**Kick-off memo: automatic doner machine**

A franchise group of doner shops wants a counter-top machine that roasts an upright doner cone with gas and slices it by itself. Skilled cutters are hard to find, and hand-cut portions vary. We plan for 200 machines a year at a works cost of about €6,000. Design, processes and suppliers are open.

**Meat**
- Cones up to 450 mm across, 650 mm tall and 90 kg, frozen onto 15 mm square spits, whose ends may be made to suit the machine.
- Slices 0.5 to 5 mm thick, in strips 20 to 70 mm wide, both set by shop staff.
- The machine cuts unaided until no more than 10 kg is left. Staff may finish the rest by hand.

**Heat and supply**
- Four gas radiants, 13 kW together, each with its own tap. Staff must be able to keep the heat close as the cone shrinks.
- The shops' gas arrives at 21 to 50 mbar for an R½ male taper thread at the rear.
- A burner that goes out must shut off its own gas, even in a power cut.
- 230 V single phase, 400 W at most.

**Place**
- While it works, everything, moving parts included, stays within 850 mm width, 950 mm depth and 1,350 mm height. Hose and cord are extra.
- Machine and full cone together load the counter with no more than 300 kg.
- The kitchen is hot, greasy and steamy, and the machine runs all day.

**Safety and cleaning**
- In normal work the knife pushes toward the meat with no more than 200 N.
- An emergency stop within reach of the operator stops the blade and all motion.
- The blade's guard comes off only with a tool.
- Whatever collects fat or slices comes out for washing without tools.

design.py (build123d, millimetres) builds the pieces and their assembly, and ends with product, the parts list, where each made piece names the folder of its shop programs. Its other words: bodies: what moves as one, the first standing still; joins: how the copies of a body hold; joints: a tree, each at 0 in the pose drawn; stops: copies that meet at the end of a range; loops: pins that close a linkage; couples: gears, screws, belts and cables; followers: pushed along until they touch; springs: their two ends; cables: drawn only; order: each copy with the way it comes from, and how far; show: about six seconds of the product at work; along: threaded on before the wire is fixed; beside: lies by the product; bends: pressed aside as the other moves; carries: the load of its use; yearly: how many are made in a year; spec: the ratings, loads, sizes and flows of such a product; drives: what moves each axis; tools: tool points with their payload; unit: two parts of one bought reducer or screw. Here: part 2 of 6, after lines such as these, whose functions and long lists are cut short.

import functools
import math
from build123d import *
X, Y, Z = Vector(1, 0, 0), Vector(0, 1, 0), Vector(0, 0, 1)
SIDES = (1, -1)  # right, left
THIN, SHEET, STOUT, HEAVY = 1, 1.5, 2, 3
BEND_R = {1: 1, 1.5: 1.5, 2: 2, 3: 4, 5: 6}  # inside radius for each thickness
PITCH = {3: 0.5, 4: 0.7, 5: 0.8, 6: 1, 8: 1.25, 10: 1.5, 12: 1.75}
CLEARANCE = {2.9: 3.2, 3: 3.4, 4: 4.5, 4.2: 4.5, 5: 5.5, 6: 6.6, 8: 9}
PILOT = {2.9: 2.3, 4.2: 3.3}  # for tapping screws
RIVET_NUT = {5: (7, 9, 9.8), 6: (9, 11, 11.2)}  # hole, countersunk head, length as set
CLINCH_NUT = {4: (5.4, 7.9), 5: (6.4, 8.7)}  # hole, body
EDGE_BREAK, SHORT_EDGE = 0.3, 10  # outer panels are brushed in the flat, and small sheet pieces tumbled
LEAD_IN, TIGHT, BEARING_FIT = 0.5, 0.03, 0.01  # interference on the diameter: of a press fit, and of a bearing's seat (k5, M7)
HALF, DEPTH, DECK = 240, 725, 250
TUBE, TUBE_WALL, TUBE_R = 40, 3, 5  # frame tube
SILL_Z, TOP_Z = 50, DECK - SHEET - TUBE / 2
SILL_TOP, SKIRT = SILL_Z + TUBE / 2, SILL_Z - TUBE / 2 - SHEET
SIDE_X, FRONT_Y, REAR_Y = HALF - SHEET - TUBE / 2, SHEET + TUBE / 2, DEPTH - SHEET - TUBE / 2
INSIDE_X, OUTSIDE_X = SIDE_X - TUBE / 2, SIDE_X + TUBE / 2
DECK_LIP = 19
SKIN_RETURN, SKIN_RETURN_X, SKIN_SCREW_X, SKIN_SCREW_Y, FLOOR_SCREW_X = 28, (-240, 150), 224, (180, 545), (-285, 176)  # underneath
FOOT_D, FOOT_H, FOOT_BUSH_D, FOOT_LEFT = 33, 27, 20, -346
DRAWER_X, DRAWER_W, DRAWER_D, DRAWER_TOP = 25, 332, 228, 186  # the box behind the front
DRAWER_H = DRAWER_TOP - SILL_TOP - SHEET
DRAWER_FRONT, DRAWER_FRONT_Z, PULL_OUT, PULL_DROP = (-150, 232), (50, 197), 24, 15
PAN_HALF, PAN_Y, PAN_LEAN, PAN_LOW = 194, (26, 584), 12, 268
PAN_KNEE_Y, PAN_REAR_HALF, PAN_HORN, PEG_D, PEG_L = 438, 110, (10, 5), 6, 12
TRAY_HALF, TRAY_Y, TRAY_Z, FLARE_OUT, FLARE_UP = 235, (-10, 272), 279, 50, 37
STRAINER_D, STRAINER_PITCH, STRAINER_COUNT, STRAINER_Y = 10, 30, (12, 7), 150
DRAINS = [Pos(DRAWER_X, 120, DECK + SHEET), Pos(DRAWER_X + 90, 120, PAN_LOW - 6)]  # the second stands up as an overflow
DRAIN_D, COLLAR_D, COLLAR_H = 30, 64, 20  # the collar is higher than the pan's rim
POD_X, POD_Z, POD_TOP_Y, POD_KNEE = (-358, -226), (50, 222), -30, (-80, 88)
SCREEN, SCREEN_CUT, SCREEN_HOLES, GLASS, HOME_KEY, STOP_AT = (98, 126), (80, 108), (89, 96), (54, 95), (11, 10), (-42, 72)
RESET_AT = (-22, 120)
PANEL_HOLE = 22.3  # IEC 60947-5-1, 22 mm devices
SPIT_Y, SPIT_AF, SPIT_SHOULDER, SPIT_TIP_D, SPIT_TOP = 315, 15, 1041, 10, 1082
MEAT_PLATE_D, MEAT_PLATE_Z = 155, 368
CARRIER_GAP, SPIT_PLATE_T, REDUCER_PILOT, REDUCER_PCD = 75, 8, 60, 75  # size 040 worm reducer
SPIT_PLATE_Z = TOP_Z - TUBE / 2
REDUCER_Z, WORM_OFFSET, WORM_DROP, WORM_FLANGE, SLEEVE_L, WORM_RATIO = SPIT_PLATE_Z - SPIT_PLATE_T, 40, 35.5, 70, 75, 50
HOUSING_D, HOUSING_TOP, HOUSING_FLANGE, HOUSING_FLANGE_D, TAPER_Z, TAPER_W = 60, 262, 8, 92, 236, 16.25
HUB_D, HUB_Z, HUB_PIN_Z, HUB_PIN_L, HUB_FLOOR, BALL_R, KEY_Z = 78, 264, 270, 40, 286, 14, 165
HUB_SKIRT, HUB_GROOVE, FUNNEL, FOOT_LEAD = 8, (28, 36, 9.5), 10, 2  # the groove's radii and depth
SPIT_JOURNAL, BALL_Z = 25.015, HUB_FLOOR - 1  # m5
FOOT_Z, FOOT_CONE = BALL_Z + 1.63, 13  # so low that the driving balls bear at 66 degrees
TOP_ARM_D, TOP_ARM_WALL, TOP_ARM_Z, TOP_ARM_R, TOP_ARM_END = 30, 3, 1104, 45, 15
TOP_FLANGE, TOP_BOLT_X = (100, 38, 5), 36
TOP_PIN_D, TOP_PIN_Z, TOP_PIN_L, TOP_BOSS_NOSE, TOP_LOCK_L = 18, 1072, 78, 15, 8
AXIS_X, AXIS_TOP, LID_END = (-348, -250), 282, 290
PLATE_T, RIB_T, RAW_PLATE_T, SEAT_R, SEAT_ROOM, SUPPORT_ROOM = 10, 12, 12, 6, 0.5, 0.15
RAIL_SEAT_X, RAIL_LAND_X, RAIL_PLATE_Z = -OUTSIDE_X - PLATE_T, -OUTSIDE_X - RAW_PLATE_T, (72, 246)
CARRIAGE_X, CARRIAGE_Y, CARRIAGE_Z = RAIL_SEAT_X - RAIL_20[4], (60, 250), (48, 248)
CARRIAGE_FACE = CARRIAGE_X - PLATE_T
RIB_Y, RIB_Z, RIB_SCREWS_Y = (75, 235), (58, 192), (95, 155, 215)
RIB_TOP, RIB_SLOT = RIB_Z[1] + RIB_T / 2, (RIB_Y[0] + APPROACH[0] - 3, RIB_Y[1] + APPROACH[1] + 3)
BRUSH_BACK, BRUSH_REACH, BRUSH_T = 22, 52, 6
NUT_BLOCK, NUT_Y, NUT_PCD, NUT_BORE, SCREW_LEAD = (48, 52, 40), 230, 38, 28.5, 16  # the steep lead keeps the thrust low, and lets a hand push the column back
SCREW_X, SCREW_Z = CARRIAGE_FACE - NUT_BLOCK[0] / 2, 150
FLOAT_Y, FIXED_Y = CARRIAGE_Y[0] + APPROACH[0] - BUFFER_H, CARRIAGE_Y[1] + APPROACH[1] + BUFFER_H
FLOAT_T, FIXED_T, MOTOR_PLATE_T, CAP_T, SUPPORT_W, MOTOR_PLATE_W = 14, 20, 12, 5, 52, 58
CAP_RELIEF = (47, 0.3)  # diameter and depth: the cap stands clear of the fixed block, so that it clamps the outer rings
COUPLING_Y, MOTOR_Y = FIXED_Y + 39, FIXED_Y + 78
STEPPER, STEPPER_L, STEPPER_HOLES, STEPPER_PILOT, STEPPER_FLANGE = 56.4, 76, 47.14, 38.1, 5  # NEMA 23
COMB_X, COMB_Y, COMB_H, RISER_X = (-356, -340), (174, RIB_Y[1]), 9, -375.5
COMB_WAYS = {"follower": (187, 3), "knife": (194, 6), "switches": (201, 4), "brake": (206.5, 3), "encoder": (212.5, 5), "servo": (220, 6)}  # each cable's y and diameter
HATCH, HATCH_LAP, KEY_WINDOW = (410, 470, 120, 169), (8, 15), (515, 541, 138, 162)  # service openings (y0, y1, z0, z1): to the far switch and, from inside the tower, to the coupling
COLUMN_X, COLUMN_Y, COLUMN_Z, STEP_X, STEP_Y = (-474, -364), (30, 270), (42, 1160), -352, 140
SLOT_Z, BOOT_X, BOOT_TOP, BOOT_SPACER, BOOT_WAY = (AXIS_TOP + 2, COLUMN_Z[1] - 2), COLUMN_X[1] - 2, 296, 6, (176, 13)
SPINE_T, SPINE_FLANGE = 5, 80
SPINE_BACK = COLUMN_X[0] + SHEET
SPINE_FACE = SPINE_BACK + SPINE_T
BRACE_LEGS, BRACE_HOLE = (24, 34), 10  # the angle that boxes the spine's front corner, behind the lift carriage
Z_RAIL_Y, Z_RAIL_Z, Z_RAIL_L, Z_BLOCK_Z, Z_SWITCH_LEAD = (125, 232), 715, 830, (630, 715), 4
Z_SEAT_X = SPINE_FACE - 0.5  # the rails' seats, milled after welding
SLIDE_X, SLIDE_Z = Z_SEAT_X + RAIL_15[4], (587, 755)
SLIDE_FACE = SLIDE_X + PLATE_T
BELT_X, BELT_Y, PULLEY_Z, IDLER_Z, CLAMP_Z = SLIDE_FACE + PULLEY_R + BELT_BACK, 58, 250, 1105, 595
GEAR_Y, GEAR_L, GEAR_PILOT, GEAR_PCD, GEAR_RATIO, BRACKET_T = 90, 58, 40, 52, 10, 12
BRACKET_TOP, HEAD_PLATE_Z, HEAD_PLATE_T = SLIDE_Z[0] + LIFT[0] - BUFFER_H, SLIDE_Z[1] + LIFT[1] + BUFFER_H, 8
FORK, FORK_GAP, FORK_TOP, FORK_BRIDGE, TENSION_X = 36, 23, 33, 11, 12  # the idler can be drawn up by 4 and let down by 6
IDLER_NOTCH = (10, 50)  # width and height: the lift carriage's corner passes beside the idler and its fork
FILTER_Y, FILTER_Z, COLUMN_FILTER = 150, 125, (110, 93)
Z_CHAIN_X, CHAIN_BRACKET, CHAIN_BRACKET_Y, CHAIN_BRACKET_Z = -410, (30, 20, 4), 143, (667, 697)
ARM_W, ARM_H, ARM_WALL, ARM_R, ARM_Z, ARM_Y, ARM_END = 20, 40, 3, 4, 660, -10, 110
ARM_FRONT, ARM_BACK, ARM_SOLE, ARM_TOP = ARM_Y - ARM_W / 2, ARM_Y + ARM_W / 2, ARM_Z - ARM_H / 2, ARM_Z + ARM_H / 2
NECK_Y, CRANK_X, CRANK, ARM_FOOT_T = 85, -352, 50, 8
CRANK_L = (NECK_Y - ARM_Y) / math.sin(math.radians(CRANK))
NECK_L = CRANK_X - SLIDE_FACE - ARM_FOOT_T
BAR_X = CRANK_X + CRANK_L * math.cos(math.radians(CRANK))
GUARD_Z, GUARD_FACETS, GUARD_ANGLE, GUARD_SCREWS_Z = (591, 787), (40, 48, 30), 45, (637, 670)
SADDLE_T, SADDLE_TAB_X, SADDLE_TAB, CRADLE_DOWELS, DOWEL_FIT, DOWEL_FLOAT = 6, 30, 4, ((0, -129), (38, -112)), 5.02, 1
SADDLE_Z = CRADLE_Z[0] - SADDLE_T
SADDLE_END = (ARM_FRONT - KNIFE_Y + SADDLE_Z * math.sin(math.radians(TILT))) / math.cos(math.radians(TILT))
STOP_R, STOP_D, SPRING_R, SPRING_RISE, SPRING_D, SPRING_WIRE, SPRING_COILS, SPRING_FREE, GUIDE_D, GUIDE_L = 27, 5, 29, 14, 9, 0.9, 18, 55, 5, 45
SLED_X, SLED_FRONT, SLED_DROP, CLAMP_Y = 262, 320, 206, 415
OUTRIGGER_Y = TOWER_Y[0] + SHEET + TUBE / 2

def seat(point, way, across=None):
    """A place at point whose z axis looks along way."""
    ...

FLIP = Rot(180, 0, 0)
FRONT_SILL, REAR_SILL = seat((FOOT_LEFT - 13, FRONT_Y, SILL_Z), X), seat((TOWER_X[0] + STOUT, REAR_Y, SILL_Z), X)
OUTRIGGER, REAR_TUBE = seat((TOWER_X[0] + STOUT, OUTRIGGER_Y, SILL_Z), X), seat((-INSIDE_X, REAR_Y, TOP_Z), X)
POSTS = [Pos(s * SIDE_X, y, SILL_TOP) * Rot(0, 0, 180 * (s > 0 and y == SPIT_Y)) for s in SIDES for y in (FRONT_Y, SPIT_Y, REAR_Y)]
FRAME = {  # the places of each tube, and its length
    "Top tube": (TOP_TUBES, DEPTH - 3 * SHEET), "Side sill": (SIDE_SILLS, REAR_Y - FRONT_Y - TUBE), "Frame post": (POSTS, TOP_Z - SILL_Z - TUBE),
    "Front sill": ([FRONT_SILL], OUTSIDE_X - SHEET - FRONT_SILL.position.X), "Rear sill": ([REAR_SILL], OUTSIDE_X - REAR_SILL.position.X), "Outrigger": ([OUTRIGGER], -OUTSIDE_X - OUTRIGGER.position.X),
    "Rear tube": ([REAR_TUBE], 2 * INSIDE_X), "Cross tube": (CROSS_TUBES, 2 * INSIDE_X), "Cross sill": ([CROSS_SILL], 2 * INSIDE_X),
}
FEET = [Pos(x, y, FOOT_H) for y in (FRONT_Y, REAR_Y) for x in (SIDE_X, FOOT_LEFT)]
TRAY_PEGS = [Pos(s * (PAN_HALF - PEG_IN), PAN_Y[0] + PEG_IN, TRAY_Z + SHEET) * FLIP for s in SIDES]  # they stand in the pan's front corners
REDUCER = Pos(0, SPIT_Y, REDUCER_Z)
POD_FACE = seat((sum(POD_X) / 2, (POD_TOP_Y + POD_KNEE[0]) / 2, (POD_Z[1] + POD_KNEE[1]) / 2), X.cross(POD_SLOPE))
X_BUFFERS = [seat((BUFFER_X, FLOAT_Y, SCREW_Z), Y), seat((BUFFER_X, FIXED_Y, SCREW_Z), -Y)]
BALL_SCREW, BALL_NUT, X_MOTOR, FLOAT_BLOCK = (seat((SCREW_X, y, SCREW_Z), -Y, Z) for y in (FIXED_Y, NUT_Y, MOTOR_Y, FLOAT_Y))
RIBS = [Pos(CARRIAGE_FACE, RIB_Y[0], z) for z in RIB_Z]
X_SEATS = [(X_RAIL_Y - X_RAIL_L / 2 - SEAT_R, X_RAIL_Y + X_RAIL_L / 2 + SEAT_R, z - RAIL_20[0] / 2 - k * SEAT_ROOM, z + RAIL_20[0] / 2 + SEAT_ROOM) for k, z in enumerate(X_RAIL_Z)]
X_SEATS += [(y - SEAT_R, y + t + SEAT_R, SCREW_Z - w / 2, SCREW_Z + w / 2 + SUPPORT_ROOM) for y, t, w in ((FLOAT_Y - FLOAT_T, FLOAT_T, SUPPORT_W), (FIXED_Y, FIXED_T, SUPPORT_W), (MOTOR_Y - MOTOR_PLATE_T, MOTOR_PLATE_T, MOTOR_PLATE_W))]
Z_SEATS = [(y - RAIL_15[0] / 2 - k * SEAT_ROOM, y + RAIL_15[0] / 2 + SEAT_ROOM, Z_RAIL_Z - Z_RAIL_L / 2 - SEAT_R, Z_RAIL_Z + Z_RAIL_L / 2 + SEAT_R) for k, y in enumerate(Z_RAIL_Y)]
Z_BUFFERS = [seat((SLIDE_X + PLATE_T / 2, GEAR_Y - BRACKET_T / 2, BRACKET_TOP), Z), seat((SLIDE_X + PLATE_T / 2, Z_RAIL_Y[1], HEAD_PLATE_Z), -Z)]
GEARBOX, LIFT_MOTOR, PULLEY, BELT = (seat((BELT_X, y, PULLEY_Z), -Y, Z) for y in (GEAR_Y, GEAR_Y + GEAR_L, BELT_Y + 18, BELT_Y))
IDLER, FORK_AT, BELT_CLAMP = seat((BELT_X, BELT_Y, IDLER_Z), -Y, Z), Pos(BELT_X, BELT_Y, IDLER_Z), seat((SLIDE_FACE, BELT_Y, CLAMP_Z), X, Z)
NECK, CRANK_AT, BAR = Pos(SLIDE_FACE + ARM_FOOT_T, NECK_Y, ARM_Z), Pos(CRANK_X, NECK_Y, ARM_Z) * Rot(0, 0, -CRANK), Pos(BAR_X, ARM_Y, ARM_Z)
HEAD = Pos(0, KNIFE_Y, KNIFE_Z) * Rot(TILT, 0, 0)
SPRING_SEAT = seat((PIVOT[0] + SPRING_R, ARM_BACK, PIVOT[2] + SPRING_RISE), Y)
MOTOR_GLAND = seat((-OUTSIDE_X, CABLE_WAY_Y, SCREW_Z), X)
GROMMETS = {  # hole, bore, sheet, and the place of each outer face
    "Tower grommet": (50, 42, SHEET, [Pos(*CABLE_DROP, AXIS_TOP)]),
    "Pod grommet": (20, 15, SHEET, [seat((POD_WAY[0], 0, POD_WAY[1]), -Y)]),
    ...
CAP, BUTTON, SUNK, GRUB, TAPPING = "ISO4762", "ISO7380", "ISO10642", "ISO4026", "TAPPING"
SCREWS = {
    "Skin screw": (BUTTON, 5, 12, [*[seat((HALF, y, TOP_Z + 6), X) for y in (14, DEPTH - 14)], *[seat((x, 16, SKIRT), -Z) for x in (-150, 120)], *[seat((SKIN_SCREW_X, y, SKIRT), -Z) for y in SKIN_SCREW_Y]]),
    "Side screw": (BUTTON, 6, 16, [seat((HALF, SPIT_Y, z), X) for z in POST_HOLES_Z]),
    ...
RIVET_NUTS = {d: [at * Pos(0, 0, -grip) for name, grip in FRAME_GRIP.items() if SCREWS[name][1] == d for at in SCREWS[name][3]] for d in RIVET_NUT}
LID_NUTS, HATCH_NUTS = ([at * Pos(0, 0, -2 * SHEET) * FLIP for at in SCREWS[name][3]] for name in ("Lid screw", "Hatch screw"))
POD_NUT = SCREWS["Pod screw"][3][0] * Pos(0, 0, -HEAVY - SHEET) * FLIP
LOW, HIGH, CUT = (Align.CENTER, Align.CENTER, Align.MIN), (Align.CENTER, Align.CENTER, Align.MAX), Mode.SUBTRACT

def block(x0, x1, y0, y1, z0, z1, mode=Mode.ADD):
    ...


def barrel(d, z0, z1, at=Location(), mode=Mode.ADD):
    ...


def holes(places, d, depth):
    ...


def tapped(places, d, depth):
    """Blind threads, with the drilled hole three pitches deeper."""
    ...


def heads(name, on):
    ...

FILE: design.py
def clearance_for(*names, on=Location()):
    for name in names:
        kind, d, length, _ = SCREWS[name]
        holes(heads(name, on), CLEARANCE[d], length)
        if kind == SUNK:
            with Locations(*heads(name, on)):
                Cone(0, 1.12 * d, 1.12 * d, align=HIGH, mode=CUT)


def threads_for(*names, on=Location(), past=2):
    """Tapped holes, or pilot holes, that run past each screw's tip."""
    for name in names:
        kind, d, length, _ = SCREWS[name]
        holes(heads(name, on), PILOT[d] if kind == TAPPING else d, length + past)


def blind_threads_for(*names, on=Location()):
    for name in names:
        _, d, length, _ = SCREWS[name]
        tapped(heads(name, on), d, length + 2 * PITCH[d])


def hole_for(grommet, on=Location()):
    d, _, t, places = GROMMETS[grommet]
    holes([on.inverse() * at for at in places], d, 2 * t)


def outline(points, plane=Plane.XY):
    """A face through points (x, y), or (x, y, radius) where the corner is round."""
    with BuildSketch() as sketch:
        Polygon(*[p[:2] for p in points], align=None)
        for x, y, radius in (p for p in points if len(p) > 2):
            fillet(sketch.vertices().sort_by_distance((x, y, 0))[0], radius)
    return sketch.face().moved(plane.location)


def prism(points, plane, z0, z1, mode=Mode.ADD):
    extrude(outline(points, plane.offset(z0)), z1 - z0, dir=plane.z_dir, mode=mode)


def turned(points, mode=Mode.ADD):
    """A profile of (radius, z), revolved about z."""
    revolve(outline(points, Plane.XZ), Axis.Z, mode=mode)


def rectangle(x0, x1, y0, y1, radius=None):
    return [(x, y, radius) if radius else (x, y) for x, y in ((x0, y0), (x1, y0), (x1, y1), (x0, y1))]


def slots(places, length, width, depth):
    with BuildSketch(*[Plane(at) for at in places]) as sketch:
        SlotOverall(length, width)
    extrude([at * face for at in places for face in sketch.sketch_local.faces()], -depth, mode=CUT)


def lead_in(place, d):
    """The chamfer at the mouth of a bore."""
    with Locations(place):
        Cone(d / 2 - LEAD_IN, d / 2 + LEAD_IN, 2 * LEAD_IN, align=HIGH, mode=CUT)


def folded(points, t):
    """The section of a folded strip: points give one face, with sharp corners, and the metal lies to their left."""
    path, near, far = [Vector(*p) for p in points], [], []
    ways = [(b - a).normalized() for a, b in zip(path, path[1:])]
    for point, before, after in zip(path, [ways[0], *ways], [*ways, ways[-1]]):
        other = point + Z.cross(before + after) * (t / (1 + before.dot(after)))
        turn = before.cross(after).Z
        radii = [(), ()] if abs(turn) < 1e-6 else [(BEND_R[t] + t,), (BEND_R[t],)][:: 1 if turn > 0 else -1]
        near.append((point.X, point.Y, *radii[0]))
        far.append((other.X, other.Y, *radii[1]))
    return near + far[::-1]


def sheet_face(points, into):
    """The face through points (x, y, z), or (x, y, z, radius), square to into."""
    plane = Plane(origin=tuple(points[0])[:3], z_dir=into)
    return outline([(*tuple(plane.to_local_coords(Vector(*tuple(p)[:3])))[:2], *tuple(p)[3:]) for p in points], plane)


def flat(points, into, t):
    """The flat from which flanges are folded: points give one face, and the metal lies toward into."""
    face = sheet_face(points, into)
    extrude(face, t, dir=into)
    return face.center(), Vector(into), t


def flange(parent, a, b, reach, points=None, relief=None):
    """Folds a leg from the parent's edge a to b, as far as reach; points give its outline if it is no rectangle."""
    (middle, into, t), a, b = parent, Vector(a), Vector(b)
    edge, way = (b - a).normalized(), reach.normalized()
    out = into.cross(edge) * math.copysign(1, (a - middle).dot(into.cross(edge)))
    angle = math.atan2(way.dot(into), way.dot(out))
    radius = BEND_R[t] + t if angle > 0 else -BEND_R[t]
    back, leg_into = radius * math.tan(angle / 2), into * math.cos(angle) - out * math.sin(angle)
    before, after = relief if isinstance(relief, list) else [BEND_R[t] + t if relief is None else relief] * 2
    root_a, root_b = a - out * back, b - out * back
    extrude(sheet_face([root_a - edge * before, root_b + edge * after, b + edge * after, a - edge * before], into), t, dir=into, mode=CUT)
    section = sheet_face([root_a, root_b, root_b + into * t, root_a + into * t], out)
    revolve(section, Axis(root_a + into * radius, out.cross(into) * math.copysign(1, angle)), abs(math.degrees(angle)))
    leg = sheet_face(points or [a, b, b + reach, a + reach], leg_into)
    leg = leg.split(Plane(origin=a + way * back, z_dir=way))
    extrude(leg, t, dir=leg_into)
    return leg.center(), leg_into, t


def break_edges(panel, size, stopped=False):  # round holes and short reliefs are drawn plain
    """Chamfers the cut edges on both faces. stopped: the outline's chamfers end short of its corners and bends."""
    if not size:
        return
    normals = {}
    for face in panel.faces():
        for edge in face.edges():
            normals.setdefault(edge, []).append(face.normal_at(edge @ 0))
    square = [edge for edge, pair in normals.items() if edge.length > SHORT_EDGE and not edge.is_closed and abs(pair[0].dot(pair[-1])) < 0.001]
    openings = {edge for face in panel.faces() for wire in face.inner_wires() for edge in wire.edges()}
    if running := [edge for edge in square if edge in openings or not stopped]:
        chamfer(running, size)
    if straight := [edge for edge in square if stopped and edge not in openings and edge.geom_type == GeomType.LINE]:
        sections = [Face(Wire.make_polygon([edge @ 0 + (edge % 0 * 2 + normal * s) * size for s in SIDES for normal in normals[edge]])) for edge in straight]
        add([Solid.extrude(section, edge % 0 * (edge.length - 4 * size)) for section, edge in zip(sections, straight)], mode=CUT)


def box_tube(w, h, wall, radius, z0, z1, plane=Plane.XY):
    prism(rectangle(-w / 2, w / 2, -h / 2, h / 2, radius), plane, z0, z1)
    prism(rectangle(wall - w / 2, w / 2 - wall, wall - h / 2, h / 2 - wall, radius - wall), plane, z0, z1, CUT)


def tube_of(nut):
    """The frame tube in whose wall a rivet nut sits."""
    for name, (places, length) in FRAME.items():
        for k, place in enumerate(places, 1):
            point = (place.inverse() * nut * Pos(0, 0, -1)).position
            if max(abs(point.X), abs(point.Y)) < TUBE / 2 and 0 < point.Z < length:
                return f"{name}-{k}"


def frame_tube(name, copy=1):
    """A tube, with the countersunk seats of the rivet nuts that this copy takes."""
    places, length = FRAME[name]
    box_tube(TUBE, TUBE, TUBE_WALL, TUBE_R, 0, length)
    for d, (hole, head, _) in RIVET_NUT.items():
        for nut in RIVET_NUTS[d]:
            if tube_of(nut) == f"{name}-{copy}":
                with Locations(places[copy - 1].inverse() * nut):
                    Cylinder(hole / 2, 2 * TUBE_WALL, align=HIGH, mode=CUT)
                    Cone(hole / 2, head / 2, (head - hole) / 2, align=HIGH, mode=CUT)


def arm_tube(length, start, end):
    """Arm tube along x, mitred at both ends."""
    box_tube(ARM_W, ARM_H, ARM_WALL, ARM_R, -ARM_W, length + ARM_W, Plane.YZ)
    a, b = (ARM_W * math.tan(math.radians(mitre)) for mitre in (start, end))
    prism([(-a, -ARM_W), (length - b, -ARM_W), (length + b, ARM_W), (a, ARM_W)], Plane.XY, -ARM_H, ARM_H, Mode.INTERSECT)


def support(thickness, width=SUPPORT_W):
    """An upright of the ball screw: z along the screw, y from the rail plate out to the cover."""
    block(-width / 2, width / 2, SCREW_X - RAIL_SEAT_X, SCREW_X - AXIS_X[0] - SHEET, *thickness)


# ---- Frame
def make_top_tube():
    with BuildPart() as tube:
        frame_tube("Top tube")
    return tube.part


def make_side_sill():
    with BuildPart() as tube:
        frame_tube("Side sill")
    return tube.part


def make_front_sill():
    with BuildPart() as tube:
        frame_tube("Front sill")
        holes([FRONT_SILL.inverse() * at * FLIP for at in FEET], FOOT_BUSH_D, 10)
    return tube.part


def make_rear_sill():
    with BuildPart() as tube:
        frame_tube("Rear sill")
        holes([REAR_SILL.inverse() * at * FLIP for at in FEET], FOOT_BUSH_D, 10)
        holes([REAR_SILL.inverse() * Pos(0, REAR_Y, SILL_TOP)], TOP_ARM_D + 0.5, 10)
    return tube.part


def make_rear_tube():
    with BuildPart() as tube:
        frame_tube("Rear tube")
        holes([REAR_TUBE.inverse() * Pos(0, REAR_Y, TOP_Z + TUBE / 2)], TOP_ARM_D + 0.5, TUBE)
    return tube.part


def make_cross_tube():
    with BuildPart() as tube:
        frame_tube("Cross tube")
    return tube.part


def make_cross_sill():
    with BuildPart() as tube:
        frame_tube("Cross sill")
    return tube.part


def make_outrigger():
    with BuildPart() as tube:
        frame_tube("Outrigger")
    return tube.part


def make_frame_post():
    with BuildPart() as tube:
        frame_tube("Frame post", len(POSTS))
    return tube.part


def make_tube_cap():
    with BuildPart() as cap:
        prism(rectangle(-TUBE / 2, TUBE / 2, -TUBE / 2, TUBE / 2, TUBE_R), Plane.XY, -STOUT, 0)
    return cap.part


def make_foot_bush():
    shank, collar = FOOT_BUSH_D / 2 - 0.1, SILL_Z - TUBE / 2 - FOOT_H
    with BuildPart() as bush:
        turned([(6, 0), (14, 0), (14, collar), (shank, collar), (shank, 16 - LEAD_IN), (shank - LEAD_IN, 16), (6, 16)])
    return bush.part


def make_spit_plate():
    reach = CARRIER_GAP + 10
    with BuildPart() as plate:
        prism(rectangle(-60, 60, -reach, reach, 5), Plane.XY, 0, SPIT_PLATE_T)
        barrel(REDUCER_PILOT, 0, SPIT_PLATE_T, mode=CUT)
        lead_in(Pos(0, 0, SPIT_PLATE_T), REDUCER_PILOT)
        clearance_for("Reducer screw", on=REDUCER)
    return plate.part


# ---- Base panels, drawer, pan, tray and pod
def make_base_skin(edge_break=EDGE_BREAK):
    left, top = AXIS_X[0] + SHEET, DECK - 2 * SHEET
    with BuildPart() as skin:
        front = flat([(left, 0, SKIRT), (HALF, 0, SKIRT), (HALF, 0, top), (left, 0, top)], Y, SHEET)
        side = flange(front, (HALF, 0, SKIRT), (HALF, 0, top), Y, [(HALF, y, z) for y, z in rectangle(0, DEPTH, SKIRT, DECK - SHEET)])
        flange(front, *[(x, 0, SKIRT) for x in SKIN_RETURN_X], Y * SKIN_RETURN, relief=HALF)
        flange(side, (HALF, FRONT_Y + 30, SKIRT), (HALF, REAR_Y - 30, SKIRT), -X * SKIN_RETURN, relief=TUBE + 12)
        block(HALF - 2 * SHEET, HALF, 0, 2 * SHEET, SKIRT, SKIRT + 2 * SHEET, CUT)
        prism(rectangle(DRAWER_X - DRAWER_W / 2 - 1, DRAWER_X + DRAWER_W / 2 + 1, SILL_TOP + 1, DRAWER_TOP + 2), Plane.XZ, -SHEET, 0, CUT)
        hole_for("Pod grommet")
        holes([seat((HALF, CLAMP_Y, TOP_Z), X)], 27, SHEET)  # round the clamp boss
        clearance_for("Skin screw", "Side screw", "Pod screw", "Pod sill screw")
        holes([POD_NUT], CLINCH_NUT[5][0], SHEET)
        break_edges(skin, edge_break, stopped=True)
    return skin.part


def make_base_back(edge_break=EDGE_BREAK):
    low = SILL_Z - TUBE / 2
    with BuildPart() as panel:
        prism([(AXIS_X[0], low), (OUTSIDE_X, low), (OUTSIDE_X, DECK), (AXIS_X[1], DECK), (AXIS_X[1], AXIS_TOP, 3), (AXIS_X[0], AXIS_TOP, 3)], Plane.XZ, -DEPTH, SHEET - DEPTH)
        slots([seat((s * x, DEPTH, 140), Y, Z) for s in SIDES for x in range(60, 170, 15)], 80, 5, SHEET)
        clearance_for("Back screw")
        break_edges(panel, edge_break)
    return panel.part


def make_base_floor(edge_break=EDGE_BREAK):  # its tongues reach the sills beside the skin's returns
    left, right, (x0, x1), inner = AXIS_X[0] + 2, HALF - SKIN_RETURN - 0.5, SKIN_RETURN_X, SIDE_X - TUBE / 2
    front, rear, outer = FRONT_Y + 18, REAR_Y - 18, FOOT_LEFT + TUBE / 2
    plan = [(left, front, 3), (outer, front), (outer, 6, 3), (x0 - 2, 6, 3), (x0 - 2, SKIN_RETURN + 1), (x1 + 2, SKIN_RETURN + 1), (x1 + 2, 6, 3), (inner, 6, 3), (inner, front), (right, front, 3),
            (right, rear, 3), (inner, rear), (inner, DEPTH - 6, 3), (outer, DEPTH - 6, 3), (outer, rear), (left, rear, 3)]
    with BuildPart() as floor:
        prism(plan, Plane.XY, SILL_Z - TUBE / 2 - THIN, SILL_Z - TUBE / 2)
        clearance_for("Floor screw")
        break_edges(floor, edge_break)
    return floor.part


def make_deck(edge_break=EDGE_BREAK):
    left, lip, rear = AXIS_X[1] - SHEET, POD_X[1] + 2, DEPTH - SHEET
    with BuildPart() as deck:
        top = flat([(x, y, DECK) for x, y in ((left, SHEET), (lip, SHEET), (lip, -SHEET), (HALF, -SHEET), (HALF, rear), (left, rear))], -Z, SHEET)
        flange(top, (lip, -SHEET, DECK), (HALF, -SHEET, DECK), -Z * DECK_LIP)
        holes([Pos(0, SPIT_Y, DECK)], HOUSING_FLANGE_D + 2, SHEET)  # the spit's bearings lift out through this
        holes(DRAINS, DRAIN_D + 1, COLLAR_H)
        holes([Pos(0, REAR_Y, DECK)], TOP_ARM_D + 1, SHEET)
        clearance_for("Deck screw", "Rod post screw", "Top arm bolt")
        break_edges(deck, edge_break, stopped=True)
    return deck.part


def make_drawer_guide():  # its top runners keep the open drawer level
    half, height = DRAWER_W / 2 + 2.5, DRAWER_H + 2 * SHEET + 0.8
    side = [(half, 0), (half, height), (half - 12, height)]
    with BuildPart() as guide:
        prism(folded([*[(-x, z) for x, z in side[::-1]], *side], SHEET), Plane.XZ, -DRAWER_D, 0)
    return guide.part


def make_drawer_box(edge_break=EDGE_BREAK):  # a plain trough without reliefs; front and back are welded to it all round
    with BuildPart() as box:
        prism(folded([(-DRAWER_W / 2, DRAWER_H), (-DRAWER_W / 2, 0), (DRAWER_W / 2, 0), (DRAWER_W / 2, DRAWER_H)], SHEET), Plane.XZ, SHEET - DRAWER_D, 0)
        break_edges(box, edge_break)
    return box.part


def make_drawer_back(edge_break=EDGE_BREAK):
    with BuildPart() as back:
        prism([(-DRAWER_W / 2, DRAWER_H), (-DRAWER_W / 2, 0, 2 * SHEET), (DRAWER_W / 2, 0, 2 * SHEET), (DRAWER_W / 2, DRAWER_H)], Plane.XZ, -DRAWER_D, SHEET - DRAWER_D)
        break_edges(back, edge_break)
    return back.part


def make_drawer_front(edge_break=EDGE_BREAK):
    low, top = DRAWER_FRONT_Z
    with BuildPart() as front:
        prism(folded([(0, low), (0, top), (-PULL_OUT, top), (-PULL_OUT, top - PULL_DROP)], SHEET), Plane.YZ, *DRAWER_FRONT)
        break_edges(front, edge_break)
    return front.part


def make_drip_pan(edge_break=EDGE_BREAK):  # low at the rear, so that the cooker slides over it, and narrow there, so that it lifts out past the cooker; its corner seams and reliefs are welded shut and leak tested; the beads are left out
    lean, (y0, y1), (horn, rise) = math.radians(PAN_LEAN), PAN_Y, PAN_HORN
    high, low = (z - DECK - SHEET * math.sin(lean) for z in (TRAY_Z, PAN_LOW))
    right = [(PAN_HALF, y0, high), (PAN_HALF, PAN_KNEE_Y, low), (PAN_REAR_HALF, y1, low)]
    plan, heights = zip(*[(Vector(s * x, y), h) for s in SIDES for x, y, h in right[::s]])
    ways = [(b - a).normalized() for a, b in zip(plan, [*plan[1:], plan[0]])]
    stop = TRAY_Y[1] - 1
    steps = [(stop, high), (stop, high + rise), (stop + horn, high + rise), (stop + horn, low)]  # each side ends in a horn behind the tray
    with BuildPart() as pan:
        floor = flat(plan, Z, SHEET)
        for k, way in enumerate(ways):
            up, ends = Z + way.cross(Z) * math.tan(lean), []
            for corner, other, s in ((k, ways[k - 1], 1), ((k + 1) % len(plan), ways[(k + 1) % len(plan)], -1)):
                turn = math.radians(way.get_angle(other))
                foot = plan[corner] + way * (s * (SHEET * math.tan(turn / 2) + 0.1))
                ends.append((plan[corner] + way * (s * (2.5 * math.sin(turn) + 0.1)), foot, foot + (up - way * (s * math.tan(lean) * math.tan(turn / 2))) * heights[corner]))
            (a, a_foot, a_top), (b, b_foot, b_top) = ends
            rim = [Vector(a.X, y) + up * h for y, h in steps][:: -round(way.Y)] if abs(way.X) < 1e-6 else []
            flange(floor, a, b, up, [a_foot, b_foot, b_top, *rim, a_top], relief=[(a - plan[k]).length, (b - plan[(k + 1) % len(plan)]).length])
        holes([Pos(0, SPIT_Y, SHEET)], COLLAR_D - 2 * SHEET, SHEET)
        holes([Pos(0, 0, -DECK) * at for at in DRAINS], DRAIN_D + 0.2, COLLAR_H)
        break_edges(pan, edge_break, stopped=True)
    return pan.part


def make_pan_collar():
    with BuildPart() as collar:
        turned(rectangle(COLLAR_D / 2 - SHEET, COLLAR_D / 2, 0, COLLAR_H))
    return collar.part


def make_drain_spout():  # welded from inside the pan and dressed flush
    with BuildPart() as spout:
        turned(rectangle(DRAIN_D / 2 - SHEET, DRAIN_D / 2, 0, 30))
    return spout.part


def make_tray(edge_break=EDGE_BREAK):  # its mitres are fusion welded, but drawn as folded
    (y0, y1), seam, inset = TRAY_Y, 0.9, 2
    with BuildPart() as tray:
        floor = flat([(x, y, 0) for x, y in rectangle(-TRAY_HALF, TRAY_HALF, y0, y1)], Z, SHEET)
        for s in SIDES:
            x, rim = s * TRAY_HALF, s * (TRAY_HALF + FLARE_OUT)
            flange(floor, (x, y0 + inset, 0), (x, y1 - 3, 0), Vector(s * FLARE_OUT, 0, FLARE_UP), [(x, y0 + seam, 0), (x, y1 - 3, 0), (rim, y1 - 3, FLARE_UP, 3), (rim, y0 - FLARE_OUT + seam, FLARE_UP)])
        x, rim = TRAY_HALF - seam, TRAY_HALF + FLARE_OUT - seam
        flange(floor, (inset - TRAY_HALF, y0, 0), (TRAY_HALF - inset, y0, 0), Vector(0, -FLARE_OUT, FLARE_UP), [(-x, y0, 0), (x, y0, 0), (rim, y0 - FLARE_OUT, FLARE_UP), (-rim, y0 - FLARE_OUT, FLARE_UP)])
        flange(floor, (-PAN_HALF + 1, y1, 0), (PAN_HALF - 1, y1, 0), -Z * 12, relief=TRAY_HALF)  # locates it in the pan
        holes([Pos(0, 0, -TRAY_Z) * at * FLIP for at in TRAY_PEGS], PEG_D, SHEET)  # the pegs are plug welded and dressed flush
        with Locations((0, STRAINER_Y, 0)), GridLocations(STRAINER_PITCH, STRAINER_PITCH, *STRAINER_COUNT):
            Hole(STRAINER_D / 2, SHEET)
        if edge_break:
            chamfer(tray.edges(Select.LAST).filter_by(GeomType.CIRCLE), edge_break)
        break_edges(tray, edge_break, stopped=True)
    return tray.part


def make_pod_plate():
    (x0, x1), left = POD_X, AXIS_X[0] - 4
    with BuildPart() as plate:
        prism([(left, SKIRT, 2), (x1, SKIRT, 2), (x1, DECK, 2), (AXIS_X[1], DECK), (AXIS_X[1], AXIS_TOP, 2), (left, AXIS_TOP, 2), (left, POD_Z[1] + 4), (x0, POD_Z[1] + 4), (x0, POD_Z[0] - 4), (left, POD_Z[0] - 4)], Plane.XZ, 0, HEAVY)
        prism(rectangle(x0 + 11, x1 - 11, POD_Z[0] + 9, POD_Z[1] - 6, 4), Plane.XZ, 0, HEAVY, CUT)
        clearance_for("Pod screw", "Pod sill screw")
    return plate.part


POD_SECTION = [(-HEAVY, POD_Z[1]), (POD_TOP_Y, POD_Z[1]), POD_KNEE, (POD_KNEE[0], POD_Z[0]), (-HEAVY, POD_Z[0])]


def make_pod_shell():
    with BuildPart() as shell:
        prism(folded(POD_SECTION, SHEET), Plane.YZ, POD_X[0] + SHEET, POD_X[1] - SHEET)
        prism(rectangle(-SCREEN_CUT[0] / 2 - 0.5, SCREEN_CUT[0] / 2 + 0.5, -SCREEN_CUT[1] / 2 - 0.5, SCREEN_CUT[1] / 2 + 0.5), Plane(POD_FACE), -SHEET, 0, CUT)
        clearance_for("Screen screw")
    return shell.part


def make_pod_side():
    with BuildPart() as side:
        prism([POD_SECTION[0], *[(*p, 2 * SHEET) for p in POD_SECTION[1:4]], POD_SECTION[4]], Plane.YZ, 0, SHEET)
    return side.part


def make_pod_button_side():
    with BuildPart() as side:
        add(make_pod_side())
        holes([seat((0, *at), -X) for at in (STOP_AT, RESET_AT)], PANEL_HOLE, SHEET)
    return side.part


# ---- Spit and top arm
def make_bearing_housing():  # seats of a 30205, a 6005 and a lip seal 35 x 52
    top, taper, spigot, c = HOUSING_TOP - SPIT_PLATE_Z, TAPER_Z - SPIT_PLATE_Z, REDUCER_PILOT / 2 - 0.02, LEAD_IN
    upper, lower = (52 - TIGHT) / 2, (47 - BEARING_FIT) / 2
    with BuildPart() as housing:
        turned([(lower + c, -4), (spigot - c, -4), (spigot, c - 4), (spigot, 0), (HOUSING_FLANGE_D / 2, 0), (HOUSING_FLANGE_D / 2, HOUSING_FLANGE), (HOUSING_D / 2, HOUSING_FLANGE), (HOUSING_D / 2, top - c), (HOUSING_D / 2 - c, top),
                (upper + c, top), (upper, top - c), (upper, taper), (21.5, taper), (21.5, 8), (lower, 8), (lower, c - 4)])
        clearance_for("Reducer screw", on=Pos(0, SPIT_Y, SPIT_PLATE_Z))
    return housing.part


def make_spit_shaft():  # from the reducer's face up; the taper bearing alone sets its height, and its keyed end floats in the reducer
    low, collar, hub, top, c = 1 - SLEEVE_L, TAPER_Z + TAPER_W - REDUCER_Z, HUB_Z - REDUCER_Z, HUB_Z - REDUCER_Z + 11.5, LEAD_IN
    end, journal, stub = 9 - 0.015, SPIT_JOURNAL / 2, 12.5 - 0.02
    with BuildPart() as shaft:
        turned([(0, low), (end - c, low), (end, low + c), (end, 3.5), (journal - c, 3.5), (journal, 3.5 + c), (journal, collar), (17.5, collar), (17.5, hub - c), (17.5 - c, hub), (stub, hub), (stub, top - c), (stub - c, top), (0, top)])
        slots([seat((9, 0, KEY_Z - REDUCER_Z), X, Z)], 40, 6 - TIGHT, 3.5)  # DIN 6885 key 6 x 6 x 40
        holes([seat((0, 15, HUB_PIN_Z - REDUCER_Z), Y)], 6 - TIGHT, 30)
    return shaft.part


def make_spit_hub():  # its funnel catches the spit's foot 12 off centre; it lifts off the shaft's pin, and its skirt sheds fat over the pan's collar
    floor, r, c, (inner, outer, deep) = HUB_FLOOR - HUB_Z, HUB_D / 2, LEAD_IN, HUB_GROOVE
    with BuildPart() as hub:
        turned([(0, 12), (12.5, 12), (12.5, c), (12.5 + c, 0), (inner, 0), (inner, deep), (outer, deep), (outer, 0), (r - 2, 0), (r - 2, -HUB_SKIRT), (r, -HUB_SKIRT),
                (r, floor + FUNNEL - 7.5), (r - 7.5, floor + FUNNEL), (20.5 + FUNNEL, floor + FUNNEL), (20.5, floor), (0, floor)])
        slots([seat((0, 0, 0), -Z, Y)], HUB_PIN_L + 6.5, 6.1, HUB_PIN_Z - HUB_Z + 3.5)
        holes([Pos(s * BALL_R, 0, floor) for s in SIDES], 8 - TIGHT, HUB_FLOOR - BALL_Z + 4)
        holes([Pos(0, 0, floor)], 10 - TIGHT, HUB_FLOOR - BALL_Z + 6)
    return hub.part


def make_spit_foot():  # the middle ball centres it; the groove sits on the other two and rides out under shock
    with BuildPart() as foot:
        turned([(0, 2.8), (4.4, 2.8), (4.4, 0), (20 - FOOT_LEAD, 0), (20, FOOT_LEAD), (20, 5), (14, FOOT_CONE), (0, FOOT_CONE)])
        barrel(8, -25, 25, seat((0, 0, BALL_Z - FOOT_Z), X), CUT)
    return foot.part


def make_spit():  # 15 square, as the core of a frozen cone
    shoulder, top, r = SPIT_SHOULDER - FOOT_Z - FOOT_CONE, SPIT_TOP - FOOT_Z - FOOT_CONE, SPIT_TIP_D / 2 - 0.05
    with BuildPart() as spit:
        turned([(0, 0), (SPIT_AF, 0), (SPIT_AF, shoulder - 10), (r, shoulder), (r, top - 2), (r - 2, top), (0, top)])
        Box(SPIT_AF, SPIT_AF, top, align=LOW, mode=Mode.INTERSECT)
    return spit.part


def make_meat_plate():
    with BuildPart() as plate:
        with BuildSketch():
            Circle(MEAT_PLATE_D / 2)
            Rectangle(SPIT_AF + 0.2, SPIT_AF + 0.2, mode=CUT)
        extrude(amount=HEAVY)
    return plate.part


TOP_ARM_FOOT = SILL_Z
TOP_ARM_RISE, TOP_ARM_REACH = TOP_ARM_Z - TOP_ARM_FOOT, REAR_Y - SPIT_Y - TOP_ARM_END


def make_top_arm():
    with BuildPart() as arm:
        with BuildLine():
            FilletPolyline((0, 0, 0), (0, 0, TOP_ARM_RISE), (0, -TOP_ARM_REACH, TOP_ARM_RISE), radius=TOP_ARM_R)
        with BuildSketch():
            Circle(TOP_ARM_D / 2)
            Circle(TOP_ARM_D / 2 - TOP_ARM_WALL, mode=CUT)
        sweep()
    return arm.part


def make_top_flange():  # its wide holes let the arm swing over the hub before it is bolted down
    length, width, t = TOP_FLANGE
    with BuildPart() as plate:
        prism(rectangle(-length / 2, length / 2, -width / 2, width / 2, 8), Plane.XY, 0, t)
        barrel(TOP_ARM_D + 0.3, 0, t, mode=CUT)
        holes([Pos(s * TOP_BOLT_X, 0, t) for s in SIDES], 7, t)
    return plate.part


def make_top_boss():  # z along the arm from the spit's axis
    r, spigot = TOP_ARM_D / 2, TOP_ARM_D / 2 - TOP_ARM_WALL - 0.1
    with BuildPart() as boss:
        turned([(0, -TOP_BOSS_NOSE), (r - 2, -TOP_BOSS_NOSE), (r, 2 - TOP_BOSS_NOSE), (r, TOP_ARM_END), (spigot, TOP_ARM_END), (spigot, TOP_ARM_END + 9), (spigot - 1, TOP_ARM_END + 10), (0, TOP_ARM_END + 10)])
        holes([seat((0, r, 0), Y)], TOP_PIN_D, TOP_ARM_D)
        holes([seat((0, 0, -TOP_BOSS_NOSE), -Z)], 6, TOP_BOSS_NOSE)
    return boss.part


def make_top_pin():
    r, bush, c = TOP_PIN_D / 2 - 0.03, (14 - TIGHT) / 2, LEAD_IN
    with BuildPart() as pin:
        turned([(0, 20), (bush, 20), (bush, c), (bush + c, 0), (r - c, 0), (r, c), (r, 52), (14, TOP_PIN_L - 4), (14, TOP_PIN_L - 1), (13, TOP_PIN_L), (0, TOP_PIN_L)])
    return pin.part


# ---- Approach axis
def make_rail_plate(seats=X_SEATS):  # the seats of both rails and of the screw's three supports are milled in one set-up
    with BuildPart() as plate:
        prism(rectangle(SHEET, DEPTH - SHEET, *RAIL_PLATE_Z), Plane.YZ, RAIL_LAND_X, -OUTSIDE_X)
        for pocket in seats:
            prism(rectangle(*pocket, SEAT_R), Plane.YZ, RAIL_LAND_X, RAIL_SEAT_X, CUT)
        holes([MOTOR_GLAND], 12, RAW_PLATE_T)  # M12 x 1.5
        clearance_for("Rail plate screw", "Support screw")
        threads_for("Approach rail screw", "Approach switch screw", past=PLATE_T)
        blind_threads_for("Pod screw")
    return plate.part


def make_approach_carriage():  # of bright flat, whose thickness strays by 0.1; the ball nut's float takes that up
    with BuildPart() as plate:
        prism(rectangle(*CARRIAGE_Y, *CARRIAGE_Z, 3), Plane.YZ, CARRIAGE_FACE, CARRIAGE_X)
        clearance_for("Approach block screw", "Rib screw", "Nut block screw")
    return plate.part


def make_column_rib():
    with BuildPart() as rib:
        prism(rectangle(SPINE_FACE - CARRIAGE_FACE, 0, 0, RIB_Y[1] - RIB_Y[0]), Plane.XY, -RIB_T / 2, RIB_T / 2)
        prism(rectangle(-150, -85, 35, 125, 12), Plane.XY, -RIB_T / 2, RIB_T / 2, CUT)  # air to the lift motor
        blind_threads_for("Rib screw", "Spine screw", on=RIBS[1])
        threads_for("Chain end screw", "Cable comb screw", on=RIBS[1], past=RIB_T)
        threads_for("Boot screw", on=RIBS[0], past=RIB_T)
    return rib.part


def make_nut_block():
    w, h, length = NUT_BLOCK
    with BuildPart() as nut_block:
        Box(h, w, length, align=LOW)
        barrel(NUT_BORE, 0, length, mode=CUT)  # DIN 69051 flange nut of 28; it finds the screw's line before its flange is tightened
        lead_in(FLIP, NUT_BORE)
        blind_threads_for("Ball nut screw", "Nut block screw", on=BALL_NUT)
    return nut_block.part

def make_fixed_block():
    with BuildPart() as support_block:
        support((-FIXED_T, 0))
        barrel(28 - BEARING_FIT, -16, 0, mode=CUT)  # two 6001
        barrel(24, -FIXED_T, 0, mode=CUT)
        barrel(CAP_RELIEF[0], -CAP_RELIEF[1], 0, mode=CUT)
        lead_in(Pos(0, 0, -CAP_RELIEF[1]), 28 - BEARING_FIT)
        threads_for("Bearing cap screw", on=BALL_SCREW, past=FIXED_T)
        holes([BALL_SCREW.inverse() * X_BUFFERS[1]], 4, FIXED_T)
        blind_threads_for("Support screw", "Axis cover screw", "Clip screw", on=BALL_SCREW)
    return support_block.part


def make_bearing_cap():
    with BuildPart() as cap:
        turned(rectangle(11.5, 23, 0, CAP_T))
        clearance_for("Bearing cap screw", on=BALL_SCREW)
    return cap.part


def make_floating_block():
    with BuildPart() as support_block:
        support((0, FLOAT_T))
        barrel(26.02, 0, FLOAT_T, mode=CUT)  # a 6000, free along its axis
        lead_in(FLIP, 26.02)
        holes([FLOAT_BLOCK.inverse() * X_BUFFERS[0]], 4, FLOAT_T)
        blind_threads_for("Support screw", "Axis cover screw", "Clip screw", on=FLOAT_BLOCK)
    return support_block.part


def make_motor_plate():
    with BuildPart() as plate:
        support((0, MOTOR_PLATE_T), MOTOR_PLATE_W)
        barrel(STEPPER_PILOT + 0.1, 0, MOTOR_PLATE_T, mode=CUT)
        lead_in(FLIP, STEPPER_PILOT + 0.1)
        threads_for("Approach motor screw", on=X_MOTOR, past=MOTOR_PLATE_T)
        blind_threads_for("Support screw", "Axis cover screw", on=X_MOTOR)
    return plate.part


def make_coupling_guard():  # a key reaches the coupling's screws through its holes
    with BuildPart() as guard:
        turned(rectangle(STEPPER_PILOT / 2 - SHEET, STEPPER_PILOT / 2, 2, MOTOR_Y - FIXED_Y - FIXED_T - 0.5))
        holes([at * Pos(0, 0, 12) for at in heads("Coupling screw", X_MOTOR)], 6, 10)
    return guard.part


def make_cable_comb():  # clamps the column's cables to the upper rib, and covers them where it passes the slot and its brush
    with BuildPart() as comb:
        block(*COMB_X, *COMB_Y, RIB_TOP, RIB_TOP + COMB_H)
        for y, d in COMB_WAYS.values():
            block(*COMB_X, y - d / 2 - 0.1, y + d / 2 + 0.1, RIB_TOP, RIB_TOP + d - 0.2, CUT)
        clearance_for("Cable comb screw")
    return comb.part


def make_axis_hatch():
    (y0, y1, z0, z1), (along, up) = HATCH, HATCH_LAP
    with BuildPart() as hatch:
        prism(rectangle(y0 - along, y1 + along, z0 - up, z1 + up, 3), Plane.YZ, AXIS_X[0] - SHEET, AXIS_X[0])
        clearance_for("Hatch screw")
    return hatch.part


def make_axis_cover(edge_break=EDGE_BREAK):
    x0, x1 = AXIS_X
    with BuildPart() as cover:
        prism(folded([(x1, DECK), (x1, AXIS_TOP), (x0, AXIS_TOP), (x0, SKIRT)], SHEET), Plane.XZ, SHEET - DEPTH, 0)
        prism([(x0, AXIS_TOP - 2 * SHEET), (x0 + 2 * SHEET, AXIS_TOP - 2 * SHEET), (x1, DECK - 10), (x1, AXIS_TOP), (x0, AXIS_TOP)], Plane.XZ, -LID_END - 0.5, 0, CUT)  # for the lid
        for z, headroom in zip(RIB_Z, (1, COMB_H + 2)):  # the upper slot takes the cable comb too
            prism(rectangle(*RIB_SLOT, z - RIB_T / 2 - 1, z + RIB_T / 2 + headroom, 2), Plane.YZ, x0, x0 + SHEET, CUT)
        for y, before, behind in ((FRONT_Y, 2, 0.5), (OUTRIGGER_Y, 0.5, 0.5), (REAR_Y, 0.5, 1)):
            block(x0, x0 + SHEET, y - TUBE / 2 - before, y + TUBE / 2 + behind, SKIRT, SILL_TOP + 0.5, CUT)
        for window in (HATCH, KEY_WINDOW):
            prism(rectangle(*window, 3), Plane.YZ, x0, x0 + SHEET, CUT)
        holes(HATCH_NUTS, CLINCH_NUT[4][0], SHEET)
        hole_for("Tower grommet")
        clearance_for("Axis cover screw", "Chain hanger screw", "Lid screw", "Rib brush screw")
        break_edges(cover, edge_break, stopped=True)
    return cover.part


def make_axis_lid(edge_break=EDGE_BREAK):  # it lifts off for greasing the rails and the screw
    x0, x1 = AXIS_X[0] + SHEET, AXIS_X[1]
    with BuildPart() as lid:
        prism(folded([(x1, DECK), (x1, AXIS_TOP), (x0, AXIS_TOP), (x0, AXIS_TOP - 26)], SHEET), Plane.XZ, -LID_END, -SHEET - 0.5)
        holes(LID_NUTS, CLINCH_NUT[4][0], SHEET)
        break_edges(lid, edge_break)
    return lid.part


# ---- Column and lift
SPINE_Y = (COLUMN_Y[0] + SHEET, COLUMN_Y[1] - SHEET)


def make_spine(seats=Z_SEATS, edge_break=EDGE_BREAK):
    (y0, y1), tip, (w, h) = SPINE_Y, SPINE_BACK + SPINE_FLANGE, (side - 2 for side in COLUMN_FILTER)
    with BuildPart() as spine:
        prism(folded([(tip, y1), (SPINE_BACK, y1), (SPINE_BACK, y0), (tip, y0)], SPINE_T), Plane.XY, COLUMN_Z[0] + 2, COLUMN_Z[1] - SHEET)
        prism(rectangle(FILTER_Y - w / 2, FILTER_Y + w / 2, FILTER_Z - h / 2, FILTER_Z + h / 2, 6), Plane.YZ, SPINE_BACK, SPINE_FACE, CUT)
        break_edges(spine, edge_break)
        for pocket in seats:
            prism(rectangle(*pocket, SEAT_R), Plane.YZ, Z_SEAT_X, SPINE_FACE, CUT)
        clearance_for("Spine screw", "Gear bracket screw")
        threads_for("Lift rail screw", "Lift switch screw", "Chain end screw", "Column cover screw", "Inner cover screw")
    return spine.part


def make_spine_brace():  # closes a cell from the lower rib to the head plate, so that the knife's thrust doesn't twist the spine
    front = SPINE_Y[0] + SPINE_T
    x, y = SPINE_FACE + BRACE_LEGS[0], front + BRACE_LEGS[1]
    covered = [at.position for at in screws("Column cover screw") if at.position.Y < y]
    with BuildPart() as brace:
        prism(folded([(x, front), (x, y), (SPINE_FACE, y)], HEAVY), Plane.XY, RIB_Z[0] - RIB_T / 2, HEAD_PLATE_Z)
        holes([seat((x, at.Y, at.Z), X) for at in covered], BRACE_HOLE, HEAVY)  # tools reach the spine's threads through these
    return brace.part


def make_head_plate():
    y0, y1, tip = SPINE_Y[0] + SPINE_T, SPINE_Y[1] - SPINE_T, BOOT_X
    with BuildPart() as plate:
        prism([(SPINE_FACE, y0, 7), (tip, y0, 2), (tip, y1, 2), (SPINE_FACE, y1, 7)], Plane.XY, HEAD_PLATE_Z, HEAD_PLATE_Z + HEAD_PLATE_T)
        clearance_for("Tension screw")
        holes([Z_BUFFERS[1]], 4, HEAD_PLATE_T)
    return plate.part


def make_gear_bracket():
    with BuildPart() as bracket:
        block(RIB_TOP - PULLEY_Z, BRACKET_TOP - PULLEY_Z, -32, BELT_X - SPINE_FACE, 0, BRACKET_T)
        barrel(GEAR_PILOT, 0, BRACKET_T, mode=CUT)
        lead_in(FLIP, GEAR_PILOT)
        clearance_for("Gearbox screw", on=GEARBOX)
        blind_threads_for("Gear bracket screw", on=GEARBOX)
        tapped([GEARBOX.inverse() * Z_BUFFERS[0]], 4, 7.5)
    return bracket.part


def make_idler_fork():
    with BuildPart() as fork:
        block(-FORK / 2, FORK / 2, -FORK / 2, FORK / 2, -12, FORK_TOP)
        block(-FORK / 2, FORK / 2, -FORK_GAP / 2, FORK_GAP / 2, -12, FORK_TOP - FORK_BRIDGE, CUT)
        threads_for("Tension screw", on=FORK_AT)
        clearance_for("Idler axle", on=FORK_AT)
    return fork.part


def make_lift_carriage():
    (z0, z1), front, rear, foot = SLIDE_Z, BELT_Y - 19, Z_RAIL_Y[1] + 20, NECK_Y - 17
    notch_y, notch_z = foot + IDLER_NOTCH[0], z1 - IDLER_NOTCH[1]
    with BuildPart() as plate:
        prism([(front, CLAMP_Z - 20, 3), (BELT_Y + 18, CLAMP_Z - 20, 3), (BELT_Y + 18, z0), (rear, z0, 3), (rear, z1, 3), (notch_y, z1, 3), (notch_y, notch_z, 5), (foot, notch_z, 3),
               (foot, CLAMP_Z + 23, 5), (front, CLAMP_Z + 23, 3)], Plane.YZ, SLIDE_X, SLIDE_FACE)
        clearance_for("Lift block screw")
        threads_for("Belt clamp screw", "Arm screw", "Chain bracket screw", past=PLATE_T)
    return plate.part


def make_chain_bracket():  # holds the drag chain's moving end in the plane of its fixed end
    (w, h, wall), x, y = CHAIN_BRACKET, SLIDE_FACE, CHAIN_BRACKET_Y
    with BuildPart() as bracket:
        prism([(x, y), (x + w, y), (x + w, y + wall), (x + wall, y + wall), (x + wall, y + h), (x, y + h)], Plane.XY, *CHAIN_BRACKET_Z)
        clearance_for("Chain bracket screw")
        threads_for("Chain end screw")
    return bracket.part


def make_column_boot():  # shuts the column's foot round the ribs
    (y0, y1), low, bend = (SPINE_Y[0] + 0.5, SPINE_Y[1] - 0.5), RIB_Z[0] - RIB_T / 2 - BOOT_SPACER - SHEET, 2 * SHEET
    (front, rear), (way, headroom) = (RIB_Y[0] - 1, RIB_Y[1] + 1), BOOT_WAY
    with BuildPart() as boot:
        wall = flat([(BOOT_X, y, z) for y, z in rectangle(y0, y1, low, BOOT_TOP)], -X, SHEET)
        for y in (y0, y1):
            flange(wall, (BOOT_X, y, low + bend), (BOOT_X, y, BOOT_TOP), X * (SPINE_BACK + SPINE_FLANGE + 0.5 - BOOT_X))
        a, b = y0 + SPINE_T + 0.5, y1 - SPINE_T - 0.5
        flange(wall, (BOOT_X, a, low), (BOOT_X, b, low), -X, [(BOOT_X, a, low), (BOOT_X, b, low), (SPINE_FACE + 1, b, low, 7), (SPINE_FACE + 1, a, low, 7)], relief=2 * SPINE_T)
        for z in RIB_Z:
            block(BOOT_X - SHEET, BOOT_X, front, rear, z - RIB_T / 2 - 1, z + RIB_T / 2 + 1, CUT)
        block(BOOT_X - SHEET, BOOT_X, way, rear, RIB_TOP, RIB_TOP + headroom, CUT)  # for the cables
        clearance_for("Boot screw")
    return boot.part


def make_column_cover(edge_break=EDGE_BREAK):  # it comes off forward
    (x0, x1), (y0, y1) = COLUMN_X, COLUMN_Y
    with BuildPart() as cover:
        prism(folded([(x0, y1), (x0, y0), (x1, y0), (x1, y0 + 28)], SHEET), Plane.XY, COLUMN_Z[0], COLUMN_Z[1] - SHEET)
        slots([seat((x0, FILTER_Y, FILTER_Z + rise), -X) for rise in range(-36, 37, 12)], 90, 5, SHEET)
        clearance_for("Column cover screw", "Slot brush screw")
        break_edges(cover, edge_break)
    return cover.part


def make_column_inner_cover(edge_break=EDGE_BREAK):  # it comes off backward; the head plate and the boot back its free edge
    x1, y1, bend = COLUMN_X[1], COLUMN_Y[1], 2 * SHEET
    low, top, edge = SLOT_Z[0] + bend, COLUMN_Z[1] - SHEET, SPINE_BACK + 0.3
    with BuildPart() as cover:
        side = flat([(STEP_X, y, z) for y, z in rectangle(STEP_Y, y1, SLOT_Z[0], top)], -X, SHEET)
        step = flange(side, (STEP_X, STEP_Y, low), (STEP_X, STEP_Y, top), X * (x1 - STEP_X))
        flange(step, (x1, STEP_Y, low), (x1, STEP_Y, top), -Y * 30)
        flange(side, (STEP_X, y1, low), (STEP_X, y1, top), -X, [(x, y1, z) for x, z in ((STEP_X, low), (STEP_X, top), (edge, top), (edge, COLUMN_Z[0]), (BOOT_X, COLUMN_Z[0]), (BOOT_X, low))])
        flange(side, (STEP_X, STEP_Y + bend, SLOT_Z[0]), (STEP_X, y1 - bend, SLOT_Z[0]), X * (x1 - SHEET - STEP_X))
        clearance_for("Inner cover screw", "Slot brush screw")
        break_edges(cover, edge_break, stopped=True)
    return cover.part


def make_column_cap(edge_break=EDGE_BREAK):
    (x0, x1), (y0, y1), r = COLUMN_X, COLUMN_Y, 2 * SHEET
    with BuildPart() as cap:
        prism([(x0, y0, r), (x1 + BRUSH_T, y0, r), (x1 + BRUSH_T, STEP_Y), (STEP_X, STEP_Y, r), (STEP_X, y1, r), (x0, y1, r)], Plane.XY, 0, SHEET)
        break_edges(cap, edge_break)
    return cap.part


# ---- Arm and knife head
def make_arm_foot():
    with BuildPart() as foot:
        prism(rectangle(-17, 21, -42, 42, 4), Plane.YZ, -ARM_FOOT_T, 0)
        clearance_for("Arm screw", on=NECK)
    return foot.part


def make_arm_neck():
    with BuildPart() as tube:
        arm_tube(NECK_L, 0, CRANK / 2)
        hole_for("Neck grommet", NECK)
    return tube.part


def make_arm_crank():
    with BuildPart() as tube:
        arm_tube(CRANK_L, -CRANK / 2, -CRANK / 2)
    return tube.part


def make_arm_bar():
    tabs = [(HEAD * Pos(s * SADDLE_TAB_X, SADDLE_END + 2, SADDLE_Z + SADDLE_T / 2)).position for s in SIDES]
    with BuildPart() as tube:
        arm_tube(ARM_END - BAR_X, CRANK / 2, 0)
        hole_for("Lead grommet", BAR)  # knife and follower leads
        holes([BAR.inverse() * seat((tab.X, ARM_FRONT, tab.Z), -Y) for tab in tabs], 8, 2 * ARM_WALL)  # these place the saddle for welding
        holes([BAR.inverse() * SPRING_SEAT], GUIDE_D, 2 * ARM_WALL)
    return tube.part


def make_arm_end():  # shuts the tube and carries the guard
    with BuildPart() as end:
        block(ARM_END, ARM_END + 25, ARM_Y - ARM_W / 2, ARM_Y + ARM_W / 2, GUARD_SCREWS_Z[0] - 8, ARM_Z + ARM_H / 2)
        blind_threads_for("Guard screw")
    return end.part
